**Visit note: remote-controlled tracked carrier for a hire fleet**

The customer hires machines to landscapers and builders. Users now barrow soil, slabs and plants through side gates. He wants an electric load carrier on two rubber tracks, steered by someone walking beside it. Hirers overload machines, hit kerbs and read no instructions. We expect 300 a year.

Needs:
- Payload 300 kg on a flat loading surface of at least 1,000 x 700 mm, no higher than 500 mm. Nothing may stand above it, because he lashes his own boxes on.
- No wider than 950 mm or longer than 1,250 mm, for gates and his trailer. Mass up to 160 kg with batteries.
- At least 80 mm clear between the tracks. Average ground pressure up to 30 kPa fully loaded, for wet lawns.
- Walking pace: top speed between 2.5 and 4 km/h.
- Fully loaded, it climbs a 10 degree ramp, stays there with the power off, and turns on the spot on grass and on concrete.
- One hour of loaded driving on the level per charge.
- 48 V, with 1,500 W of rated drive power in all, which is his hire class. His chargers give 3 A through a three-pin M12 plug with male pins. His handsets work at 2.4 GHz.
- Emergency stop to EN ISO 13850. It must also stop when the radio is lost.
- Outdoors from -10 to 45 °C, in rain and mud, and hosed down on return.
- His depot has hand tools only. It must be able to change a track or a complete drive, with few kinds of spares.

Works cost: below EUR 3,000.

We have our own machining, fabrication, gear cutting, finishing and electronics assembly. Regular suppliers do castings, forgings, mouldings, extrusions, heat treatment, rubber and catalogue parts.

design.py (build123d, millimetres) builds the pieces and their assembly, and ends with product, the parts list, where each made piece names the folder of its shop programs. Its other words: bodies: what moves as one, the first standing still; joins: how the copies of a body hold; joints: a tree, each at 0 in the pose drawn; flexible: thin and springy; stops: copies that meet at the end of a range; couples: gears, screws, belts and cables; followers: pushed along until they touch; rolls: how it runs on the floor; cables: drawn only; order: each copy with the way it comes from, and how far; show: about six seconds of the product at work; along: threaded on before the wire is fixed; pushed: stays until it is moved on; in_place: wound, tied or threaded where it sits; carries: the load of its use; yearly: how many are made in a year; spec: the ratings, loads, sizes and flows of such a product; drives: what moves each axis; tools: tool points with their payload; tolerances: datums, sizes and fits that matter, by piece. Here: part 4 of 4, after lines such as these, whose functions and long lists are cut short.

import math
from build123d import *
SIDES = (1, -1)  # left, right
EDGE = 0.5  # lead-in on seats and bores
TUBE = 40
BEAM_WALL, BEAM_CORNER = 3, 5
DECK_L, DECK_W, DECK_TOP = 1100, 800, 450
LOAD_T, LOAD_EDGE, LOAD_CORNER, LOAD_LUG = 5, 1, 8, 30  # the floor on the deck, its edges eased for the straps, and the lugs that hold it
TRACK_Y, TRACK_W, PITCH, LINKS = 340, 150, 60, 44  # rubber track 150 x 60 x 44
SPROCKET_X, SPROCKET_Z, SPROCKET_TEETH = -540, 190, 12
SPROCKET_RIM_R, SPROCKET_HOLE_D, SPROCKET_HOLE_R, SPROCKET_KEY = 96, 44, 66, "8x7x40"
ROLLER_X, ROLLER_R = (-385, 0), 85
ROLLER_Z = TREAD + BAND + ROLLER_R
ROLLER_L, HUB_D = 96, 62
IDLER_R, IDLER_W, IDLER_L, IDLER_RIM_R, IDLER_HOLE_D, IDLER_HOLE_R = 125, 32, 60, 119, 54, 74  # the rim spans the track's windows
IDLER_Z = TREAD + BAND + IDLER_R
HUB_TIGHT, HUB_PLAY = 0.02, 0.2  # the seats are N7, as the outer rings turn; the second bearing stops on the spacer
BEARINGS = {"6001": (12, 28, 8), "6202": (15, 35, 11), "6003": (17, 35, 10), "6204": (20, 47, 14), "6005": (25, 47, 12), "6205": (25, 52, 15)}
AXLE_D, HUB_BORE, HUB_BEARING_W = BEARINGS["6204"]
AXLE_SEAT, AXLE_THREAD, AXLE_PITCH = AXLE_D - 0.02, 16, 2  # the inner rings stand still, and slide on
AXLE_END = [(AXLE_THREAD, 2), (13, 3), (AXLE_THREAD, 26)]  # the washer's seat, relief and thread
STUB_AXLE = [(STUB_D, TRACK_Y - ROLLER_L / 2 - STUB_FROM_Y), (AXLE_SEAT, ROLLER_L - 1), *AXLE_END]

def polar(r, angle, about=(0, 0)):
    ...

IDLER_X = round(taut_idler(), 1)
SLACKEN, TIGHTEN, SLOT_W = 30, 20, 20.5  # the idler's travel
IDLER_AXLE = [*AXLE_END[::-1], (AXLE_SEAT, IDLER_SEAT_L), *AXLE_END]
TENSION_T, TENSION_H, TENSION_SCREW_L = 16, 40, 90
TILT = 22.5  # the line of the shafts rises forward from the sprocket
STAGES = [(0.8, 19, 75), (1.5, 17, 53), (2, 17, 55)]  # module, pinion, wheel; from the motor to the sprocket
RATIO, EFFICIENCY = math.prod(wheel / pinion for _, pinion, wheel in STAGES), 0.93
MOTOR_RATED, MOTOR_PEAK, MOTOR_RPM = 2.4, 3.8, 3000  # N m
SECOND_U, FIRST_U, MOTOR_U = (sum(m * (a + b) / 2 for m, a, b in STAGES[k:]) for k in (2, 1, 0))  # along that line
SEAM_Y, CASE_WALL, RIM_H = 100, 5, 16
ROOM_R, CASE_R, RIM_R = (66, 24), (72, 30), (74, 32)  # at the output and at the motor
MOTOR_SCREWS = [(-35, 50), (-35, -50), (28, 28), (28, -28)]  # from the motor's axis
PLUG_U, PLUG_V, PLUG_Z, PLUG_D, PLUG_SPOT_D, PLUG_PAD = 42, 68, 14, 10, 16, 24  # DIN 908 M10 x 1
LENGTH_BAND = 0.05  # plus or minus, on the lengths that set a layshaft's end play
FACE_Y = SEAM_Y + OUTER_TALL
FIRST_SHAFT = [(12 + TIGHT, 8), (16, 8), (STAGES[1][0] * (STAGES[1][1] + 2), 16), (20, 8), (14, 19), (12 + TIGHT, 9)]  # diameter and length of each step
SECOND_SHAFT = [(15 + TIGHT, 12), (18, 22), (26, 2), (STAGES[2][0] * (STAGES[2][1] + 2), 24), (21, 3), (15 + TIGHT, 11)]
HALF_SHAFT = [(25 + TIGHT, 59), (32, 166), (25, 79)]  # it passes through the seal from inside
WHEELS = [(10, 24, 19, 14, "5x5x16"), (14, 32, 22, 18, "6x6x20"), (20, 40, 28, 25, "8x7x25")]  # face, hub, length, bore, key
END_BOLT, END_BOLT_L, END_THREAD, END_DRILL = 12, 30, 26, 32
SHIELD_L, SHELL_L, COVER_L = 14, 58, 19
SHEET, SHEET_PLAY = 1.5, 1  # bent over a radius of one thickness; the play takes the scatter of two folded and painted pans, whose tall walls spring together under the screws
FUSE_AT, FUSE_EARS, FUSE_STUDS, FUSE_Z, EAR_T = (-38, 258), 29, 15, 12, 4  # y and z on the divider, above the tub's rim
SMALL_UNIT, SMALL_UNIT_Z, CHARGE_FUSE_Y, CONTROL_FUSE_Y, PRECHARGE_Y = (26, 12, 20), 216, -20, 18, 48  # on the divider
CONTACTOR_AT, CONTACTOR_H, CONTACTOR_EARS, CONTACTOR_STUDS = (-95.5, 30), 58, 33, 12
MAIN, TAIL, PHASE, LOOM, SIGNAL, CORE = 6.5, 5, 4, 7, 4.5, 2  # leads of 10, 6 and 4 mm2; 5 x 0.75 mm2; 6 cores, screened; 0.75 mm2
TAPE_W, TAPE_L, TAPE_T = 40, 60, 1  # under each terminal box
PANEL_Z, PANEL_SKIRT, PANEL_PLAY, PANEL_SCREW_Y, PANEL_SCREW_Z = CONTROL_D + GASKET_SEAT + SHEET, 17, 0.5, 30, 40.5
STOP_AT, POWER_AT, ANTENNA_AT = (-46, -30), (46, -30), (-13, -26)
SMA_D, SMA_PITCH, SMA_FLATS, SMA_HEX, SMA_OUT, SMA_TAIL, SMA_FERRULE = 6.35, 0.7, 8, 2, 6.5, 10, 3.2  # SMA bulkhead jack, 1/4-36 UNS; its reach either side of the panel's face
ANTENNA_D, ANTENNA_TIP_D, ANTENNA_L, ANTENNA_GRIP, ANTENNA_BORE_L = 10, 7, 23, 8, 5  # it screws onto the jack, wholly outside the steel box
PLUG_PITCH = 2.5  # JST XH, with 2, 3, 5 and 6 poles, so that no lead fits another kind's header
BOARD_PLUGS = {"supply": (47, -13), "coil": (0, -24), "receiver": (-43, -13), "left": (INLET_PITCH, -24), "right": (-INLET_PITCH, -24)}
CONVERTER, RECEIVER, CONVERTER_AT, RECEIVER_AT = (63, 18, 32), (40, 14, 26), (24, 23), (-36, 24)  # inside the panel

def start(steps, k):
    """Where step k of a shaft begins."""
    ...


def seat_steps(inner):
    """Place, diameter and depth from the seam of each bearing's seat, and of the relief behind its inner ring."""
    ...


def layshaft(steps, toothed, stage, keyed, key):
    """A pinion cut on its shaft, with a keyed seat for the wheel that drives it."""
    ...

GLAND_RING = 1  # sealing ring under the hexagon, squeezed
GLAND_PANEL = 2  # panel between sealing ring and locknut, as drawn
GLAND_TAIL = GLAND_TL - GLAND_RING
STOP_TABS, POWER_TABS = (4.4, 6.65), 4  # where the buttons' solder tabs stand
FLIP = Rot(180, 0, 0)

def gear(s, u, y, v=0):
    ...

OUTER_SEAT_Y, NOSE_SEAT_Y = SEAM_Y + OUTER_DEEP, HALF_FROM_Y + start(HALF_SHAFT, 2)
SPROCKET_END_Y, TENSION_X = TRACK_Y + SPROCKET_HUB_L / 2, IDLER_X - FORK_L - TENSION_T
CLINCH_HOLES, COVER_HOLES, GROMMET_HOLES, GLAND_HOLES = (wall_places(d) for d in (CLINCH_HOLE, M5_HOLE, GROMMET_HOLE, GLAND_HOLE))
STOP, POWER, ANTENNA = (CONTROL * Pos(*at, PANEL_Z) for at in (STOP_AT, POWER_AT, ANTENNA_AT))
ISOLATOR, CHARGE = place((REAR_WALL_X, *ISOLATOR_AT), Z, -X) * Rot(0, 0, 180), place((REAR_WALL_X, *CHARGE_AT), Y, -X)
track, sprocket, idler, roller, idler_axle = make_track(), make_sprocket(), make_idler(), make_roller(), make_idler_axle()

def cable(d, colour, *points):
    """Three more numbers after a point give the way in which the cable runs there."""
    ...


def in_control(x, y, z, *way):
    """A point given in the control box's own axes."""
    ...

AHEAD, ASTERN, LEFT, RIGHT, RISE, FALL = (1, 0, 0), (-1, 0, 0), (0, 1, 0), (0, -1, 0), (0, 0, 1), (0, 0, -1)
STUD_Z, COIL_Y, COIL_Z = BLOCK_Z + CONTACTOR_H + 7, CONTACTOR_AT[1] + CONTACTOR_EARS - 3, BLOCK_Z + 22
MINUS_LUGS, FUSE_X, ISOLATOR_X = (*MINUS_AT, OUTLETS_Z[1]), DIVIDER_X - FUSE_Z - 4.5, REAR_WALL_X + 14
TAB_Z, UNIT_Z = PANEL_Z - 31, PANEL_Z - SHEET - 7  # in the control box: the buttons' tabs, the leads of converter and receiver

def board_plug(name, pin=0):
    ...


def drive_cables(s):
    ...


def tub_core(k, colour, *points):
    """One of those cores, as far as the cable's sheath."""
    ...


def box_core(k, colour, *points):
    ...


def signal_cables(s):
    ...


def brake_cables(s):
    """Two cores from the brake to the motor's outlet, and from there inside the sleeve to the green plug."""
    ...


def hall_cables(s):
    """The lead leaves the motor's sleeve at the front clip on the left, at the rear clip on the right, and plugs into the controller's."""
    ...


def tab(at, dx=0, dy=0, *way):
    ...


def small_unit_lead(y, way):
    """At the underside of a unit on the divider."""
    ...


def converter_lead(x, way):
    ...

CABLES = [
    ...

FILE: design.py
    tub_core(0, "red", small_unit_lead(CONTROL_FUSE_Y + 5, FALL), (-82, 42, 188), (-82, 64, 168), (-84, 82, 138), (-62, 96, 128, *AHEAD)),
    tub_core(1, "yellow", small_unit_lead(PRECHARGE_Y + 5, FALL), (-83, 68, 170), (-86, 84, 142), (-62, 96, 131, *AHEAD)),
    tub_core(2, "black", (*MINUS_LUGS, 1, -0.5, 0), (-40, 78, 134)),
    *(tub_core(4 - k, colour, (CONTACTOR_AT[0] + 10 * k - 5, COIL_Y, COIL_Z, *LEFT), (-90 + 6 * k, 88, 126 - 2 * k), (-62, 96, 124 - 3 * k, *AHEAD)) for k, colour in enumerate(("orange", "blue"))),
    box_core(0, "red", in_control(12, -26, 22), in_control(30, -30, TAB_Z), tab(POWER_AT, -POWER_TABS, 0, 1, 0, 0)),
    cable(CORE, "orange", tab(POWER_AT, 0, 1, 0, 1, 0), in_control(36, -20, 19), in_control(-26, -21, 19), tab(STOP_AT, *STOP_TABS, -1, 0, 0)),
    cable(CORE, "orange", *(tab(STOP_AT, way * STOP_TABS[0], -STOP_TABS[1], -1, 0, 0) for way in SIDES)),
    cable(CORE, "red", tab(STOP_AT, -STOP_TABS[0], STOP_TABS[1], 0, 1, 0), in_control(-46, -13, 30), in_control(-24, -6, 36), in_control(-4, -4, 40), converter_lead(4, 1)),
    box_core(1, "yellow", in_control(-10, -20, 33), in_control(-30, -14, 35), in_control(-47, -14, 29), tab(STOP_AT, -STOP_TABS[0], STOP_TABS[1], 0, -1, 0)),
    box_core(2, "black", in_control(4, -16, 36), converter_lead(9, 1)),
    *(box_core(4 - k, colour, in_control(2.5 - 5 * k, -22, 24, 0, 1, 0), board_plug("coil", 1 - 2 * k)) for k, colour in enumerate(("orange", "blue"))),
    *(cable(1.5, colour, converter_lead(BOARD_PLUGS["supply"][0] + pin * PLUG_PITCH, -1), in_control(BOARD_PLUGS["supply"][0] + pin * PLUG_PITCH, -1, UNIT_Z - 8, 0, 0, -1), board_plug("supply", pin))
      for pin, colour in ((-0.5, "red"), (0.5, "black"))),
    *(cable(1.2, colour, in_control(BOARD_PLUGS["receiver"][0] + pin * PLUG_PITCH, RECEIVER_AT[1] - RECEIVER[2] / 2, UNIT_Z, 0, -1, 0), board_plug("receiver", pin))
      for pin, colour in enumerate(("black", "red", "white", "yellow", "green"), -2)),
    cable(1.5, "grey", in_control(-20, RECEIVER_AT[1] - RECEIVER[2] / 2, UNIT_Z, 0, -1, 0), in_control(-16, -10, 38), in_control(-14, -19, 34), in_control(*ANTENNA_AT, PANEL_Z - SMA_TAIL, 0, 0, 1)),
    *(lead for s in SIDES for lead in (*drive_cables(s), *signal_cables(s), *hall_cables(s), *brake_cables(s))),
]

# ================================================================ what the pieces are, and how they go together
STEEL, SILVER, BLACK, RED, GREY = "mild steel S235", "#d9dce0 paint", "#1e1f21 paint", "#7d2a2c paint", "#4a4c50 paint"
GEAR_STEEL, SHAFT_STEEL, IRON, ALLOY, DC01 = "case-hardening steel 16MnCr5", "alloy steel 42CrMo4", "ductile iron", "aluminium A356", "steel DC01"
MOTOR = "brushless DC motor 48 V 750 W 3000 rpm, 2.4 N m, with Hall sensors, pinion m0.8 z19 and spring-applied brake 2 N m, 24 V 15 W"
CONTROLLER = "brushless motor controller 48 V 30 A, 12 MOSFETs, with enable lead, reverse and electric brake, silicone leads 6 mm2"
STOP_BUTTON, POWER_SWITCH = "emergency stop button 16 mm, 30 mm head, twist release, 2 NC", "panel push button 16 mm, latching, flush, 3 A"
ISOLATOR_SWITCH, TERMINAL_BOX = "battery isolator switch 48 V 100 A, 22 mm hole", "terminal box, 5 posts M6, 60 V 60 A"
END_BOLT_NAME, MOUNT_BOLT_NAME, HOUSING_SCREW_NAME, COVER_SCREW_NAME = (name + ", thread lock" for name in ("End bolt", "Mount bolt", "Housing screw", "Cover screw"))
CHARGE_SOCKET, SMA_JACK = "circular connector M12 A, 3 pins, panel, front mount, 250 V, 4 A", "SMA bulkhead jack 50 ohm, rear mount, sealed, with nut and coaxial pigtail"
GLAND, FUSE_HOLDER = "cable gland M12 x 1.5, cable 3.5 to 7 mm, nylon, IP68", "MIDI fuse holder with cover, M5 studs, 58 V 125 A"


def made(material, finish, *names):
    return {name: {"folder": name.lower().replace(" ", "_"), "material": material, "finish": finish} for name in names}


def standard(size, *names, **more):
    return {name: {"bought": size, **more} for name in names}


def bought(name, material, finish, grams, **more):
    return {"bought": name, "material": material, "finish": finish, "grams": grams, **more}


def thread(male, d, pitch, z0, z1, at=(0, 0)):
    return {"male": male, "d": d, "pitch": pitch, "from": [*at, z0], "to": [*at, z1]}


def fit(at, d, size):
    return {"at": at, "d": round(d, 3), "size": size, "ra": 1.6}


def level(at):
    return {"at": at, "place": LENGTH_BAND}


def shoulder(steps, k):
    """A point on the face at which step k of a shaft begins."""
    return [0, round((steps[k - 1][0] + steps[k][0]) / 4 - EDGE / 2, 2), start(steps, k)]


def many(name, count, first=0):
    return [f"{name}-{first + n + 1}" for n in range(count)]


def pairs(these, those, how):
    return [[a, b, how] for a, b in zip(these * (len(those) if len(these) == 1 else 1), those * (len(these) if len(those) == 1 else 1))]


def put(copies, way, travel):
    return {"put": copies, "from": list(way), "travel": travel}


class Side:
    """The copies, joints and steps of one side."""

    def __init__(self, s):
        self.s, self.k, self.name = s, SIDES.index(s), "left" if s > 0 else "right"
        self.outside, self.inside = (0, s, 0), (0, -s, 0)

    def __call__(self, name, count=1):
        return many(name, count, self.k * count)

    def all(self, *names):
        return [copy for name in names for copy in self(name)]

    def bearing(self, name, count, n):
        return [self(f"{name} bearing {ring}", count)[n] for ring in ("inner", "outer")]

    def motor(self):
        return [*self.all("Motor shield", "Motor shell", "Motor cover", "Motor stator", "Motor winding", "Hall encoder board", "Motor rotor", "Rotor shaft seal", "Brake body", "Brake plate", "Brake disc", "Brake cap"),
                *self("Motor tie bolt", 6), *self("Rotor bearing inner", 2), *self("Rotor bearing outer", 2)]

    def bodies(self):
        rings = self("Hub bearing outer", 6)
        return {f"{self.name} {body}": copies for body, copies in {
            "sprocket": [*self.all("Sprocket", "Sprocket key", "End washer", END_BOLT_NAME, "Half shaft", "Output wheel", "Output key", "Output bearing inner", "Nose bearing inner"), *self("Shaft sleeve", 2)],
            "second layshaft": [*self.all("Second layshaft", "Second wheel", "Second key", "Second shim"), *self("Second bearing inner", 2)],
            "first layshaft": [*self.all("First layshaft", "First wheel", "First key", "First shim"), *self("First bearing inner", 2)],
            "rotor": [*self.all("Motor rotor", "Brake disc"), *self("Rotor bearing inner", 2)],
            "rear roller": [self("Roller", 2)[0], *rings[:2]],
            "front roller": [self("Roller", 2)[1], *rings[2:4]],
            "idler": [*self("Idler"), *rings[4:]],
            "yoke": [*self.all("Yoke bridge", "Idler axle", "Idler spacer"), *self("Yoke arm", 2), *self("Idler collar", 2), *self("Hub bearing inner", 6)[4:], *self("Slot washer", 2), *self("Idler nut", 2)],
            "tension screw": self("Tension screw")}.items()}

    def joints(self):
        def joint(body, kind, at, axis, on="frame", **more):
            return {"name": f"{self.name} {body}", "type": kind, "on": on, "moves": f"{self.name} {body}", "at": list(at), "axis": list(axis), **more}
        idler = (IDLER_X, self.s * TRACK_Y, IDLER_Z)
        return [joint("sprocket", "hinge", gear(self.s, 0, TRACK_Y).position, LEFT),
                *(joint(body, "hinge", gear(self.s, u, SEAM_Y).position, LEFT) for body, u in (("second layshaft", SECOND_U), ("first layshaft", FIRST_U), ("rotor", MOTOR_U))),
                *(joint(body, "hinge", (x, self.s * TRACK_Y, ROLLER_Z), LEFT) for body, x in zip(("rear roller", "front roller"), ROLLER_X)),
                # The idler's nuts are eased while the track is tensioned, and then tightened to 60 N m.
                joint("yoke", "slide", idler, AHEAD, range=[-SLACKEN, TIGHTEN]),
                joint("idler", "hinge", idler, LEFT, on=f"{self.name} yoke"),
                # The range is the idler's. The screw is a plain bolt with no stop: turned further back, it comes out
                joint("tension screw", "screw", (TENSION_X, *idler[1:]), AHEAD, pitch=AXLE_PITCH, range=[-360 * SLACKEN / AXLE_PITCH, 360 * TIGHTEN / AXLE_PITCH], holds_by=self.all("Jam nut", "Tension screw"))]

    def couples(self):
        train = [("rotor", "Motor rotor", "First wheel"), ("first layshaft", "First layshaft", "Second wheel"), ("second layshaft", "Second layshaft", "Output wheel"), ("sprocket",)]
        return [*({"follows": f"{self.name} {body}", "drive": f"{self.name} {following[0]}", "ratio": -big / small, "between": self.all(*gears)}
                  for (body, *gears), following, (_, small, big) in reversed(list(zip(train, train[1:], STAGES)))),
                *({"follows": f"{self.name} {body}", "drive": f"{self.name} sprocket", "between": [wheel, *self("Sprocket")], "belt": self("Track")[0]}
                  for body, wheel in zip(("rear roller", "front roller", "idler"), self("Roller", 2) + self("Idler")))]

    def joins(self):
        beam, rail, cheeks, posts = self("Track beam"), self("Inner rail"), self("Fork cheek", 2), self("Post", 2)
        wheels = [wheel for wheel in self("Roller", 2) + self("Idler") for _ in SIDES]
        return [*pairs(beam, [*many("Cross tube", 2), *self("Stub axle", 2), *self.all("Gearbox plate", "Gusset", "Outrigger", "Strut"), *posts], "weld"),
                *pairs(rail, posts + many("Deck end", 2), "weld"), *pairs(self("Deck side"), many("Deck end", 2), "weld"), *pairs(self("Floor lug", 2), self("Deck side"), "weld"), *pairs(self("Floor lug", 2), many("Deck end", 2), "weld"), *pairs(self("Gusset"), self("Gearbox plate"), "weld"),
                *pairs(self("Outrigger"), cheeks, "weld"), *pairs(self("Tension plate"), cheeks, "weld"), *pairs(self("Strut"), cheeks[:1], "weld"), *pairs(self("Ledge", 2), cheeks, "weld"),
                *pairs(self("Hanger"), ["Deck end-1", "Control box-1"], "weld"), *pairs(self("Yoke bridge"), self("Yoke arm", 2), "weld"), *pairs(self("Idler collar", 2), self("Yoke arm", 2), "weld"),
                *pairs(self("Tube plug", 3), beam + beam + self("Outrigger"), "press"),
                *pairs(self("Hub bearing outer", 6), wheels, "press"),
                *pairs(self("First bearing inner", 2), self("First layshaft"), "press"), *pairs(self("Second bearing inner", 2), self("Second layshaft"), "press"),
                # The output wheel is a transition fit: its key drives it, and the shoulder and the sleeve keep it in place
                *pairs(self.all("Output bearing inner", "Output wheel"), self("Half shaft"), "press"),
                *pairs(self("Shaft seal"), self("Axle housing"), "press"), *pairs(self("Nose circlip"), self("Axle housing"), "snap"),
                *pairs(self("Dowel", 2), self("Outer case"), "press"), *pairs(self("Terminal tape"), self.all("Terminal block", "Controller case"), "glue")]

    def running_gear(self):
        """The first bearing of a hub is pressed home by its outer ring, the second by both rings until it meets the spacer."""
        out, inward = self.outside, self.inside
        hubs = [{"group": wheel, "steps": [{"put": [wheel]}, put(self.bearing("Hub", 6, 2 * n), inward, 20), put([spacer], out, 100), put(self.bearing("Hub", 6, 2 * n + 1), out, 20)]}
                for n, (wheel, spacer) in enumerate(zip(self("Roller", 2) + self("Idler"), self("Roller spacer", 2) + self("Idler spacer")))]
        return [*hubs, {"group": f"{self.name} tension screw", "steps": [{"put": self("Tension screw")}, put(self("Jam nut"), AHEAD, 70)]}, put([f"@{self.name} tension screw"], ASTERN, 60),
                {"group": f"{self.name} yoke", "steps": [{"put": self("Yoke bridge")}, put(self("Yoke arm", 2), AHEAD, 30), put(self("Idler collar", 2), AHEAD, 40)]},
                put([f"@{self.name} yoke"], AHEAD, 220), put([f"@{self('Idler')[0]}"], AHEAD, 220), put(self("Idler axle"), out, 170),  # the yoke waits on its ledges, in line with the slots
                *(put([copy], way, 35) for name in ("Slot washer", "Idler nut") for copy, way in zip(self(name, 2), (inward, out))),
                put([f"@{self('Roller', 2)[1]}"], out, 135), put([f"@{self('Roller', 2)[0]}", *self("Sprocket")], out, 135),  # the rear roller's discs straddle the sprocket
                put(self("End washer"), out, 10), put(self(END_BOLT_NAME), out, 35), put(self("Axle washer", 2), out, 35), put(self("Axle nut", 2), out, 35)]  # the axle nuts are tightened to 60 N m

    def drive(self):
        """Each bearing is pressed on its shaft by its inner ring; the finished shafts then slide into the inner case."""
        out, inward = self.outside, self.inside
        forward, upward = (tuple(round(n, 3) for n in (run, 0, rise)) for run, rise in (polar(1, TILT), polar(1, TILT + 90)))
        plugs = [(ring, plug, tuple(way * n for n in upward)) for ring, plug, way in zip(self("Plug ring", 2), self.all("Breather", "Oil plug"), SIDES)]
        layshaft = lambda name, way: {"group": f"{self.name} {name.lower()} layshaft", "steps": [
            {"put": self(f"{name} layshaft")}, put(self(f"{name} key"), forward, 10), put(self(f"{name} wheel"), way, 45), put(self(f"{name} shim"), way, 15),
            put(self.bearing(name, 2, 0), inward, 15), put(self.bearing(name, 2, 1), out, 15)]}
        return [layshaft("First", out), layshaft("Second", inward),
                {"group": f"{self.name} output stage", "steps": [
                    {"put": self("Half shaft")}, put(self("Output key"), forward, 10), put(self("Output wheel"), inward, 70), put(self("Shaft sleeve", 2)[:1], inward, 40), put(self.bearing("Output", 1, 0), inward, 15),
                    put([f"@{self.name} second layshaft"], forward, 40)]},  # the two shafts are rolled into mesh, and go in together
                {"group": f"{self.name} outer half", "steps": [
                    {"put": self("Axle housing")}, put(self("Shaft seal"), inward, 15), put(self("Pilot O-ring"), inward, 15), put(self("Outer case"), inward, 20),
                    put(self("Screw sealing ring", 4), inward, 30), put(self(HOUSING_SCREW_NAME, 4), inward, 35), put(self("Dowel", 2), inward, 15)]},
                {"group": f"{self.name} motor", "steps": [{"put": self.motor()}, put(self("Spigot O-ring"), inward, 40)]},
                {"group": f"{self.name} drive", "steps": [
                    {"put": self("Inner case")}, put([f"@{self.name} output stage"], out, 50),
                    {"put": [f"@{self.name} first layshaft"], "path": [[0, self.s * 8.5, 0], [3.5 * n for n in forward], [0, self.s * 60, 0]]},  # its bearing passes beside the second wheel
                    # Liquid sealant goes on the seam, and a mounting sleeve leads the seal over the half shaft's shoulder.
                    put([f"@{self.name} outer half"], out, 280), put(self("Case screw", 7), inward, 30), put(self.bearing("Nose", 1, 0), out, 90), put(self("Nose circlip"), out, 70),
                    put([f"@{self.name} motor"], out, 45), put(self("Motor screw", 4), inward, 70),
                    # The case is filled for life with 0.55 l of NLGI 00 grease, to 30 mm above the half shaft, so that all three wheels dip; it is no piece here
                    *(put([copy], way, 15) for ring, plug, way in plugs for copy in (ring, plug))]},
                {"put": [f"@{self.name} drive"], "path": [[0, -self.s * 97, 0], [-400, 0, 0]]}, put(self("Mount washer", 4), out, 10), put(self(MOUNT_BOLT_NAME, 4), out, 30),
                put(self("Shaft sleeve", 2)[1:], out, 70), put(self("Sprocket key"), forward, 10)]

    def controller(self):
        return [put(self.all("Controller case", "Controller lead end", "Controller blind end", "Controller driver board", "Controller boot"), self.inside, 60), put(self("Controller screw", 2), self.inside, 20),
                put(self("Terminal tape"), self.inside, 10), put(self.all("Terminal block", "Terminal lid"), self.inside, 30)]


BOTH = [Side(s) for s in SIDES]
L, R = BOTH
CLINCHED = ["Switch tub-1"] * 2 + ["Battery tub-1"] * 4 + ["Control box-1"] * 4
GROMMETED = ["Switch tub-1"] * 2 + ["Battery tub-1"] * 2
STUDDED = ["Switch tub-1"] * 2 + ["Battery tub-1"] * 4


def outward(at):
    return [round(n, 3) for n in Plane(at).z_dir]


def clinched(pan_copy):
    return [put([nut], outward(at * FLIP), 10) for nut, at, owner in zip(many("Clinch nut", 10), CLINCH_HOLES, CLINCHED) if owner == pan_copy]


def glanded(first, way):
    return [*(put([f"{name}-{first + n}" for name in ("Cable gland", "Gland seal", "Gland dome nut")], way, 15) for n in (1, 2, 3)), put(many("Gland nut", 3, first), [-n for n in way], 10)]


def screwed(first, count):
    return [put([screw], outward(at), 15) for screw, at in zip(many(COVER_SCREW_NAME, count, first), COVER_HOLES[first:])]


product = {
    "name": "Remote-controlled tracked transport chassis",
    "yearly": 300,
    "pieces": {
        **made(STEEL, SILVER, "Cross tube", "Battery bar", "Gearbox plate", "Gusset", "Outrigger", "Strut", "Fork cheek", "Tension plate", "Post", "Inner rail", "Deck end", "Deck side", "Hanger", "Yoke arm", "Yoke bridge", "Ledge", "Idler collar", "Floor lug"),
        **made("structural steel S355", SILVER, "Track beam", "Stub axle"),
        **made("steel C45", "zinc steel", "Idler axle", "End washer"),
        **made(STEEL, "steel", "Roller spacer", "Idler spacer", "Shaft sleeve"),
        **made(IRON, RED, "Roller"), **made(IRON, BLACK, "Idler"), **made("cast steel", BLACK, "Sprocket"),
        **made(ALLOY, BLACK, "Axle housing", "Outer case", "Inner case"),
        **made(SHAFT_STEEL, "steel", "Half shaft"),
        **made(GEAR_STEEL, "steel", "Second layshaft", "First layshaft", "Output wheel", "Second wheel", "First wheel"),
        **made(DC01, GREY, "Switch tub", "Battery tub", "Divider"), **made("aluminium 5052-H32", GREY, "Switch hood", "Battery hood"), **made("aluminium 5052-H32", "aluminium", "Loading floor"), **made(DC01, SILVER, "Control box", "Control panel"),
        **made("foam", "black foam", "Short pad", "Long pad", "Side pad", "Panel gasket"), **made("FR4", "green plastic", "Interface board"),

        "Track": bought(f"rubber track {TRACK_W} x {PITCH} x {LINKS}, steel cords and cross bars", "rubber", "black rubber", 11000, flexible=True),
        "Tube plug": bought(f"ribbed end plug for square tube {TUBE} x {TUBE} x {BEAM_WALL}", "polyethylene", "black plastic", 9),
        **{f"{name} bearing {ring}": {"bought": f"BEARING {size}"} for name, size in (("First", 6001), ("Second", 6202), ("Output", 6005)) for ring in ("inner", "outer")},
        **{f"{name} bearing {ring}": bought("ball bearing {}-2RS, {} x {} x {}, rubber seals on both sides, greased for life".format(size, *BEARINGS[size]), "bearing steel 100Cr6", "steel", grams)
           for name, size, weights in (("Hub", "6204", (33, 75)), ("Nose", "6205", (42, 88))) for ring, grams in zip(("inner", "outer"), weights)},
        "Slot washer": bought("heavy washer DIN 7349 M16, 17 x 40 x 6, hardened", "steel C45", "zinc steel", 48),
        "Nose circlip": bought("bore circlip DIN 472 52 x 2, groove 55 x 2.15", "spring steel", "blackened spring steel", 8.8),
        **{name: bought(f"parallel key DIN6885 A {size.replace('x', ' x ')}, steel C45", "steel C45", "steel", grams)
           for name, size, grams in (("First key", "5x5x16", 2.9), ("Second key", "6x6x20", 5.3), ("Output key", "8x7x25", 10.2), ("Sprocket key", SPROCKET_KEY, 16.8))},
        "First shim": bought("shim ring 12 x 18 x 1, steel, DIN 988", "steel", "steel", 1.1), "Second shim": bought("shim ring 15 x 21 x 1, steel, DIN 988", "steel", "steel", 1.3),
        "Shaft seal": bought("rotary shaft seal 32 x 47 x 7, type A, nbr", "rubber NBR", "black rubber", 14.3),
        "Oil plug": bought("screw plug DIN908 M10x1, steel, hexagon socket 5", STEEL, "zinc steel", 7.3, threads=[thread(True, PLUG_D, 1, -1.5, -8)]),
        "Breather": bought("gearbox breather plug M10 x 1, hexagon 14, with a splash cap", "brass", "nickel", 16, threads=[thread(True, PLUG_D, 1, -1.5, -8)]),
        "Screw sealing ring": bought("flat sealing ring DIN 7603 8 x 14 x 1, copper, for M8", "copper, annealed", "copper", 0.9),
        "Plug ring": bought("flat sealing ring DIN 7603 10 x 14 x 1, copper, for M10", "copper, annealed", "copper", 0.6),
        **standard("ORING 32x2", "Spigot O-ring"), **standard("ORING 52x2", "Pilot O-ring"), **standard("ISO2338 6x16", "Dowel"), **standard("ISO7089 M16", "Axle washer"), **standard("ISO7040 M16", "Axle nut", "Idler nut"),
        **standard(f"ISO4017 M16x{TENSION_SCREW_L}", "Tension screw", finish="blackened steel"), **standard("ISO4032 M16", "Jam nut", finish="blackened steel"), **standard(f"ISO4017 M{END_BOLT}x{END_BOLT_L}", END_BOLT_NAME),
        **standard("ISO4017 M10x25", MOUNT_BOLT_NAME), **standard("ISO7089 M10", "Mount washer"), **standard("ISO4762 M8x25", HOUSING_SCREW_NAME),
        **standard("ISO4762 M6x25", "Case screw", finish="zinc steel"), **standard("ISO4762 M6x65", "Motor screw", finish="zinc steel"), **standard("STUD M5x16", "Stud"), **standard("STUD M5x25", "Floor stud"), **standard("STUD M5x12", "Divider stud"), **standard("ISO7089 M5", "Stud washer", "Floor washer"),
        **standard("ISO7040 M5", "Stud nut", "Switchgear nut", "Holder nut", "Floor nut"), **standard("ISO4032 M5", "Fuse nut"), **standard("CLINCH M5", "Clinch nut"), **standard("ISO7045 M5x6", COVER_SCREW_NAME),
        **standard("ISO7045 M5x12", "Switchgear screw"), **standard("TAPPING 4.8x13", "Controller screw", "Clip screw"), **standard("STANDOFF M3x6", "Standoff"), **standard("ISO7045 M3x6", "Board screw"),

        "Motor shield": bought(MOTOR, "aluminium", BLACK, 290, threads=[thread(False, 6, 1, 0, SHIELD_L, at) for at in MOTOR_SCREWS]),
        "Motor shell": bought(MOTOR, "aluminium", "aluminium", 440), "Motor cover": bought(MOTOR, "aluminium", BLACK, 370), "Motor tie bolt": bought(MOTOR, "steel", "zinc steel", 14),
        "Motor stator": bought(MOTOR, "electrical steel M400-50A", "steel", 1300), "Motor winding": bought(MOTOR, "copper", "copper", 650),
        "Hall encoder board": bought(MOTOR, "FR4", "green plastic", 5), "Motor rotor": bought(MOTOR, GEAR_STEEL, "steel", 1150),
        "Rotor bearing inner": bought(MOTOR, "bearing steel 100Cr6", "steel", 14), "Rotor bearing outer": bought(MOTOR, "bearing steel 100Cr6", "steel", 31),
        "Rotor shaft seal": bought(MOTOR, "rubber NBR", "black rubber", 6),
        "Brake body": bought(MOTOR, STEEL, "zinc steel", 638), "Brake plate": bought(MOTOR, STEEL, "steel", 126), "Brake disc": bought(MOTOR, "aluminium", BLACK, 53), "Brake cap": bought(MOTOR, "aluminium", BLACK, 62),
        "Controller case": bought(CONTROLLER, "aluminium", "aluminium", 260), "Controller lead end": bought(CONTROLLER, "aluminium", "aluminium", 20),
        "Controller blind end": bought(CONTROLLER, "aluminium", "aluminium", 20), "Controller driver board": bought(CONTROLLER, "FR4", "green plastic", 160),
        "Controller boot": bought(CONTROLLER, "PVC", "red plastic", 15),
        "Terminal block": bought(TERMINAL_BOX, "PA6", "yellow plastic", 70), "Terminal lid": bought(TERMINAL_BOX, "PA6", "black plastic", 12),
        "Terminal tape": bought(f"double-sided acrylic foam tape, die-cut pad {TAPE_W} x {TAPE_L} x {TAPE_T}", "foam", "grey foam", 1.7),
        "Battery": bought("sealed lead-acid battery 12 V 20 Ah, 6-DZF-20", "ABS", "#2c4a35 plastic", 6200),
        "Fuse holder": bought(FUSE_HOLDER, "PA6", "black plastic", 35, threads=[thread(True, 5, 0.8, FUSE_Z, FUSE_Z + 11, (0, s * FUSE_STUDS)) for s in SIDES]),
        "Fuse cover": bought(FUSE_HOLDER, "PA6", "black plastic", 6), "Main fuse": bought("MIDI fuse 58 V 60 A", "copper", "copper", 5),
        **{name: bought("blade fuse holder with fuse 58 V 4 A, self-adhesive", "PA6", "black plastic", 10) for name in ("Charge fuse", "Control fuse")},
        "Precharge resistor": bought("potted precharge unit 60 V: PTC resistor 47 ohm with a blocking diode, self-adhesive", "PA6", "black plastic", 12),
        **{name: bought("terminal boot for a 12 mm battery pole and a 10 mm2 lead", "rubber", f"{colour} rubber", 4, flexible=True) for name, colour in (("Plus boot", "red"), ("Minus boot", "black"))},
        "Contactor": bought("DC contactor 60 V 100 A, normally open, coil 24 V 4 W", "PA6", "black plastic", 210),
        "Minus post": bought("insulated junction post M6, 100 A", "PA6", "black plastic", 20),
        "Isolator collar": bought(ISOLATOR_SWITCH, "PA6", "black plastic", 10, threads=[thread(True, 22, 1.5, -SHEET, -7)]), "Isolator knob": bought(ISOLATOR_SWITCH, "PA6", "black plastic", 14),
        "Isolator switch": bought(ISOLATOR_SWITCH, "PA6", "black plastic", 75, threads=[thread(False, 22, 1.5, -SHEET, -8)]),
        "Charge socket": bought(CHARGE_SOCKET, "brass, nickel plated", "nickel", 18, threads=[thread(True, 16, 1.5, -15, 0), thread(False, 12, 1, -5, 4)]),
        "Charge socket insert": bought(CHARGE_SOCKET, "PA6", "black plastic", 2), "Charge socket contacts": bought(CHARGE_SOCKET, "brass, gold plated", "gold", 0.57),
        "Charge socket nut": bought(CHARGE_SOCKET, "brass, nickel plated", "nickel", 2.8, threads=[thread(False, 16, 1.5, -5, -2)]),
        "Charge socket cap": bought("sealing cap M12 x 1 for a female socket, IP67, on a tether", "PA6", "black plastic", 2, threads=[thread(True, 12, 1, -3, 4)]),
        "Cable gland": bought(GLAND, "PA6", "black plastic", 2, threads=[thread(True, 12, 1.5, GLAND_RING, -GLAND_TAIL)]), "Gland seal": bought(GLAND, "rubber", "black rubber", 0.6),
        "Gland dome nut": bought(GLAND, "PA6", "black plastic", 1.3), "Gland nut": bought(GLAND, "PA6", "black plastic", 1, threads=[thread(False, 12, 1.5, -GLAND_PANEL, -GLAND_TAIL)]),
        "Stop button collar": bought(STOP_BUTTON, "PA6", "black plastic", 5, threads=[thread(True, 16, 1, -9.5, -0.5)]), "Stop button head": bought(STOP_BUTTON, "PA6", "red plastic", 6),
        "Stop button nut": bought(STOP_BUTTON, "PA6", "grey plastic", 1.5, threads=[thread(False, 16, 1, -5.9, -2)]), "Stop button contacts": bought(STOP_BUTTON, "PA6", "grey plastic", 5),
        "Power switch body": bought(POWER_SWITCH, "stainless steel 304", "stainless steel", 13.7, threads=[thread(True, 16, 1, 0, -15)]), "Power switch button": bought(POWER_SWITCH, "stainless steel 304", "stainless steel", 2.3),
        "Power switch nut": bought(POWER_SWITCH, "nickel brass", "nickel", 2.4, threads=[thread(False, 16, 1, -2, -5)]),
        "SMA bulkhead": bought(SMA_JACK, "brass, nickel plated", "nickel", 3.5, threads=[thread(True, SMA_D, SMA_PITCH, -SHEET, SMA_OUT)]),
        "Antenna nut": bought(SMA_JACK, "brass, nickel plated", "nickel", 0.5, threads=[thread(False, SMA_D, SMA_PITCH, 0, SMA_HEX)]),
        "Antenna": bought("stub antenna 2.4 GHz, outdoor, with an SMA plug", "TPE", "black plastic", 4.5, threads=[thread(False, SMA_D, SMA_PITCH, 0, ANTENNA_BORE_L)]),
        "Light pipe": bought("rigid light pipe 3 mm with a head", "polycarbonate", "clear", 0.5),
        "Converter": bought("potted DC-DC converter 48 V to 24 V 2 A, self-adhesive", "ABS", "black plastic", 70),
        "Radio receiver": bought("radio control receiver 2.4 GHz, 6 channels, 5 V 50 mA, with fail-safe, self-adhesive", "ABS", "black plastic", 15),
        "Signal plug": bought("keyed in-line plug and socket, 6 poles, 3 A, sealed", "PA6", "green plastic", 6),
        "Hall plug": bought("keyed in-line plug and socket, 5 poles, 3 A, sealed", "PA6", "black plastic", 6),
        "Grommet": bought("rubber grommet, blind, for a 12 mm hole, 12 x 8, 1.5 mm panel", "rubber", "black rubber", 1, flexible=True),
        **{name + part: bought(f"P-clip {d} mm, band 12 wide, rubber-lined steel, M5", material, finish, grams, **more)
           for name, d, weights in (("Small clip", 7, (4.7, 0.8)), ("Clip", 10, (5.4, 1.1)), ("Large clip", 16, (6.8, 1.7)))
           for (part, material, finish, more), grams in zip((("", "zinc steel", "zinc steel", {}), (" liner", "rubber", "black rubber", {"flexible": True})), weights)},
    },
    "bodies": {"frame": [], **L.bodies(), **R.bodies(), "stop button": ["Stop button head-1"], "power switch": ["Power switch button-1"], "isolator": ["Isolator knob-1"]},
    "joins": [*L.joins(), *R.joins(), *([bar, tube, "weld"] for bar in many("Battery bar", 2) for tube in many("Cross tube", 2)), ["Divider-1", "Switch tub-1", "weld"],
              *pairs(many("Clinch nut", 10), CLINCHED, "press"), *pairs(many("Stud", 6), STUDDED, "press"), *pairs(many("Standoff", 4), ["Control box-1"], "press"),
              *pairs(many("Divider stud", 2), ["Divider-1"], "press"), *pairs(many("Floor stud", 4), ["Loading floor-1"], "press"), *pairs(many("Plus boot", 4) + many("Minus boot", 4), many("Battery", 4) * 2, "press"),
              ["Charge socket insert-1", "Charge socket-1", "glue"],  # potted by its maker
              *pairs(many("Grommet", 4), GROMMETED, "snap"), ["Short pad-1", "Switch hood-1", "glue"], ["Long pad-1", "Battery hood-1", "glue"], *pairs(many("Side pad", 4), ["Battery tub-1"], "glue"),
              *pairs(["Charge fuse-1", "Control fuse-1", "Precharge resistor-1"], ["Divider-1"], "glue"), *pairs(["Light pipe-1", "Panel gasket-1", "Converter-1", "Radio receiver-1"], ["Control panel-1"], "glue")],
    "joints": [*L.joints(), *R.joints(),
               {"name": "stop button", "type": "slide", "on": "frame", "moves": "stop button", "at": list(STOP.position), "axis": list(ASTERN), "range": [0, 4]},
               {"name": "power switch", "type": "slide", "on": "frame", "moves": "power switch", "at": list(POWER.position), "axis": list(ASTERN), "range": [0, 2.5]},
               {"name": "isolator", "type": "hinge", "on": "frame", "moves": "isolator", "at": list(ISOLATOR.position), "axis": list(ASTERN), "range": [0, 90]}],
    "stops": [{"joint": f"{side.name} yoke", "at": at, "between": [*side("Idler axle"), side("Fork cheek", 2)[0]]} for side in BOTH for at in (-SLACKEN, TIGHTEN)],
    "couples": [*L.couples(), *R.couples()],
    "followers": [{"joint": f"{side.name} yoke", "between": side.all("Yoke bridge", "Tension screw"), "pushed": True} for side in BOTH],
    # Whenever its coil has no current, each motor's brake holds 80 N m at the sprocket: the two keep the loaded carrier on a slope of 18 degrees.
    "drives": [{"joint": f"{side.name} sprocket", "by": side.all("Motor stator", "Motor rotor"), "rated": round(MOTOR_RATED * RATIO * EFFICIENCY),
                "peak": round(MOTOR_PEAK * RATIO * EFFICIENCY), "speed": round(6 * MOTOR_RPM / RATIO), "brake": True} for side in BOTH],
    "tools": [{"on": "Loading floor-1", "at": [0, 0, DECK_TOP + LOAD_T], "payload_kg": 300}],  # the floor hands the load to both inner rails
    "carries": [{"on": many("Inner rail", 2), "newtons": 2950}],
    "rolls": {"along": list(AHEAD), "wheels": []},  # it rolls on its two tracks, and no wheel touches the floor
    # 48 V, four 12 V blocks in series: 60 A fuse, isolator, contactor, then one pair to both terminal boxes; all of it is 10 mm2 (63 A). It carries 37 A at the rating, 60 A at most.
    # 48 V, 4 A fuse, ahead of the isolator: the capped charge socket, so that the blocks are charged with all else cut off.
    # 48 V, 4 A fuse, behind the isolator, by the five-core cable: power switch, both contacts of the stop button in series, then the converter and the precharge resistor.
    # Each controller's enable lead lies on the plus post of its terminal box, so the controller runs whenever it has its supply.
    # The resistor fills the controllers' capacitors (3.8 mF) in a second, before the contactor closes; its diode keeps them from feeding the converter.
    # 24 V, 2 A, from the converter: interface board, which switches the contactor's coil (0.17 A) and both brakes (0.62 A each), and whose 5 V feeds the radio receiver.
    # The receiver's coaxial lead goes to the SMA bulkhead in the control panel, which carries the antenna outside.
    # Each motor: three phases in the red sleeve, by the terminal box, from its controller; its Hall sensors go to the same controller, by the black plug.
    # Each green plug: throttle, reverse and electric brake from the board to the controller, and two cores through the red sleeve to the motor's brake.
    # The stop button takes the supply from coil, brakes and board, so the contactor drops and the brakes close. With the board in reset they do the same, and both throttles fall to zero.
    # Releasing the button only starts the board afresh. It closes the contactor when the transmitter's arming switch is turned off and on with both sticks centred,
    # drops it when that switch is turned off or the radio is lost, and closes the brakes at standstill. That program is not part of this design
    "cables": CABLES,
    "order": [
        {"put": L("Track beam")}, put(many("Cross tube", 2), RIGHT, 30), put(R("Track beam"), RIGHT, 30), put(many("Battery bar", 2), RISE, 50),
        *(step for side in BOTH for step in (put(side("Stub axle", 2), side.outside, 60), put(side.all("Gearbox plate", "Outrigger", "Strut"), side.outside, 30), put(side("Gusset"), RISE, 30),
                                             put(side("Fork cheek", 2), AHEAD, 200), put(side("Tension plate"), RISE, 60), put(side("Ledge", 2), RISE, 70))),
        put(many("Post", 4), RISE, 30), put(many("Inner rail", 2), RISE, 30), put(["Deck end-1"], AHEAD, 30), put(["Deck end-2"], ASTERN, 30), *(put(side("Deck side"), side.outside, 50) for side in BOTH),
        put(many("Floor lug", 4), FALL, 30), put(many("Hanger", 2), ASTERN, 30),
        {"group": "control box", "steps": [{"put": ["Control box-1"]}, *clinched("Control box-1"), put(many("Standoff", 4), ASTERN, 15)]}, put(["@control box"], FALL, 110),
        *(put([plug], way, 20) for side in BOTH for plug, way in zip(side("Tube plug", 3), (ASTERN, AHEAD, side.outside))),
        *L.drive(), *R.drive(), *L.running_gear(), *R.running_gear(),
        {"put": many("Track", 2), "in_place": "wound"},  # an endless track is levered on from the side, with its idler drawn right back
        {"group": "divider", "steps": [{"put": ["Divider-1"]}, put(many("Divider stud", 2), AHEAD, 15)]},
        {"group": "switch tub", "steps": [
            {"put": ["Switch tub-1"]}, put(many("Stud", 2), RISE, 20), *clinched("Switch tub-1"), put(["@divider"], RISE, 140), put(many("Grommet", 2), AHEAD, 10), *glanded(0, AHEAD),
            {"put": ["Contactor-1"], "path": [[0, 0, 40], [0, 4, 0], [0, 0, 150]]}, put(["Minus post-1"], RISE, 190), put(many("Switchgear screw", 4), RISE, 190), put(many("Switchgear nut", 4), FALL, 10),
            put(["Charge socket-1", "Charge socket insert-1", "Charge socket contacts-1"], ASTERN, 25), {"put": ["Charge socket nut-1"], "path": [[19, 0, 0], [0, 0, 160]]}, put(["Charge socket cap-1"], ASTERN, 10),
            put(["Isolator collar-1", "Isolator knob-1"], ASTERN, 15), {"put": ["Isolator switch-1"], "path": [[6, 0, 0], [0, 0, 10], [0, 34, 0], [0, 0, 130]]},
            {"put": ["Charge fuse-1", "Control fuse-1", "Precharge resistor-1"], "path": [[-12, 0, 0], [0, 0, 100]]},
            put(["Fuse holder-1"], ASTERN, 40), put(many("Holder nut", 2), ASTERN, 40), put(["Main fuse-1"], ASTERN, 40), put(many("Fuse nut", 2), ASTERN, 40), put(["Fuse cover-1"], ASTERN, 40)]},
        {"group": "battery tub", "steps": [{"put": ["Battery tub-1"]}, put(many("Stud", 4, 2), RISE, 20), *clinched("Battery tub-1"), put(many("Grommet", 2, 2), ASTERN, 10),
                                           *(put([pad], way, 20) for pad, way in zip(many("Side pad", 4), (AHEAD, ASTERN, LEFT, RIGHT)))]},
        put(["@switch tub"], RISE, 370), put(["@battery tub"], RISE, 370), put(many("Stud washer", 6), FALL, 15), put(many("Stud nut", 6), FALL, 15),
        *(put([copy], RISE, 360) for copy in many("Battery", 4)), put(many("Plus boot", 4) + many("Minus boot", 4), RISE, 30),
        {"group": "switch hood", "steps": [{"put": ["Switch hood-1"]}, put(["Short pad-1"], FALL, 90)]}, {"group": "battery hood", "steps": [{"put": ["Battery hood-1"]}, put(["Long pad-1"], FALL, 90)]},
        put(["@switch hood"], RISE, 280), put(["@battery hood"], RISE, 280), *screwed(0, 6),
        *L.controller(), *R.controller(),
        *(put([f"{name}-{n}", f"{name} liner-{n}"], way, 20) for name, n, way in (("Clip", 1, RIGHT), ("Large clip", 1, RIGHT), ("Clip", 2, LEFT), ("Clip", 3, LEFT), ("Small clip", 1, RISE))),
        *(put(side("Clip screw", 2), side.inside, 20) for side in BOTH), put(["Clip screw-5"], RISE, 20),
        put(many("Signal plug", 2) + many("Hall plug", 2), RISE, 20),  # each half comes on its own lead, and the two are plugged together
        *glanded(3, FALL), put(["Interface board-1"], AHEAD, 70), put(many("Board screw", 4), AHEAD, 70),
        {"group": "control panel", "steps": [
            {"put": ["Control panel-1"]}, put(["Panel gasket-1"], ASTERN, 25), put(["Stop button collar-1", "Stop button head-1"], AHEAD, 20), put(["Power switch body-1", "Power switch button-1"], AHEAD, 40), put(["Light pipe-1"], AHEAD, 60),
            put(["SMA bulkhead-1"], ASTERN, 30), put(["Antenna nut-1"], AHEAD, 15), put(["Antenna-1"], AHEAD, 15),
            put(["Stop button nut-1", "Power switch nut-1"], ASTERN, 40), put(["Stop button contacts-1", "Converter-1", "Radio receiver-1"], ASTERN, 30)]},
        put(["@control panel"], AHEAD, 60), *screwed(6, 4),
        {"group": "loading floor", "steps": [{"put": ["Loading floor-1"]}, put(many("Floor stud", 4), RISE, 30)]},
        put(["@loading floor"], RISE, 60), *({"put": side(name, 2), "path": [[0, 0, -50], [0, side.s * 120, 0]]} for name in ("Floor washer", "Floor nut") for side in BOTH),  # in over the tracks, then up
    ],

    "show": [{"move": {"roll": PITCH * SPROCKET_TEETH, "left sprocket": 360, "right sprocket": 360}, "seconds": 2.5},
             {"move": {"roll": PITCH * SPROCKET_TEETH, "left sprocket": 240, "right sprocket": 480}, "seconds": 1},
             {"move": {"roll": 0, "left sprocket": -120, "right sprocket": 120}, "seconds": 2.5}],
    "tolerances": {
        **{name: {"general": "ISO 2768-mK", "datums": [[-RIM_R[0] + 2, 20, 0]],
                  "features": [*({**fit([u, 0, floor - 3], d, "H7"), "position": 0.04} for u, d, floor, *_ in seat_steps(inner)), *(level([u + d / 2 - 1, 0, floor]) for u, d, floor, *_ in seat_steps(inner) if u)]}
           for name, inner in (("Inner case", True), ("Outer case", False))},
        **{name: {"general": "ISO 2768-mK", "datums": [shoulder(steps, first)], "features": [level(shoulder(steps, k)) for k in others]}
           for name, steps, first, others in (("First layshaft", FIRST_SHAFT, 1, (4, 5)), ("Second layshaft", SECOND_SHAFT, 5, (1, 2)))},
        **{name: {"general": "ISO 2768-mK", "datums": [[0, hub / 2 - 2, 0]], "features": [level([0, hub / 2 - 2, length])]} for name, (_, hub, length, *_) in zip(("First wheel", "Second wheel"), WHEELS)},
        **{name: {"general": "ISO 2768-mK", "features": [fit([0, 0, way * (length - HUB_BEARING_W) / 2], HUB_BORE - HUB_TIGHT, "JS7") for way in SIDES]} for name, length in (("Roller", ROLLER_L), ("Idler", IDLER_L))},
        **{name: {"general": "ISO 2768-mK", "features": [fit([0, 0, z], d, size)]} for name, z, d, size in (
            ("Sprocket", 0, HALF_SHAFT[-1][0], "H7"), ("Axle housing", NOSE_SEAT_Y - FACE_Y + 5, BEARINGS["6205"][1], "H7"),
            ("Stub axle", start(STUB_AXLE, 1) + 10, AXLE_SEAT, "js7"), ("Idler axle", start(IDLER_AXLE, len(AXLE_END)) + 10, AXLE_SEAT, "js7"))}},
    "spec": {"size": [None, 2 * TRACK_Y + TRACK_W, DECK_TOP + LOAD_T], "volts": 48, "watts": 1500, "use": "vehicle, outdoor", "celsius": [-10, 45],
             "grams": 155000},
}
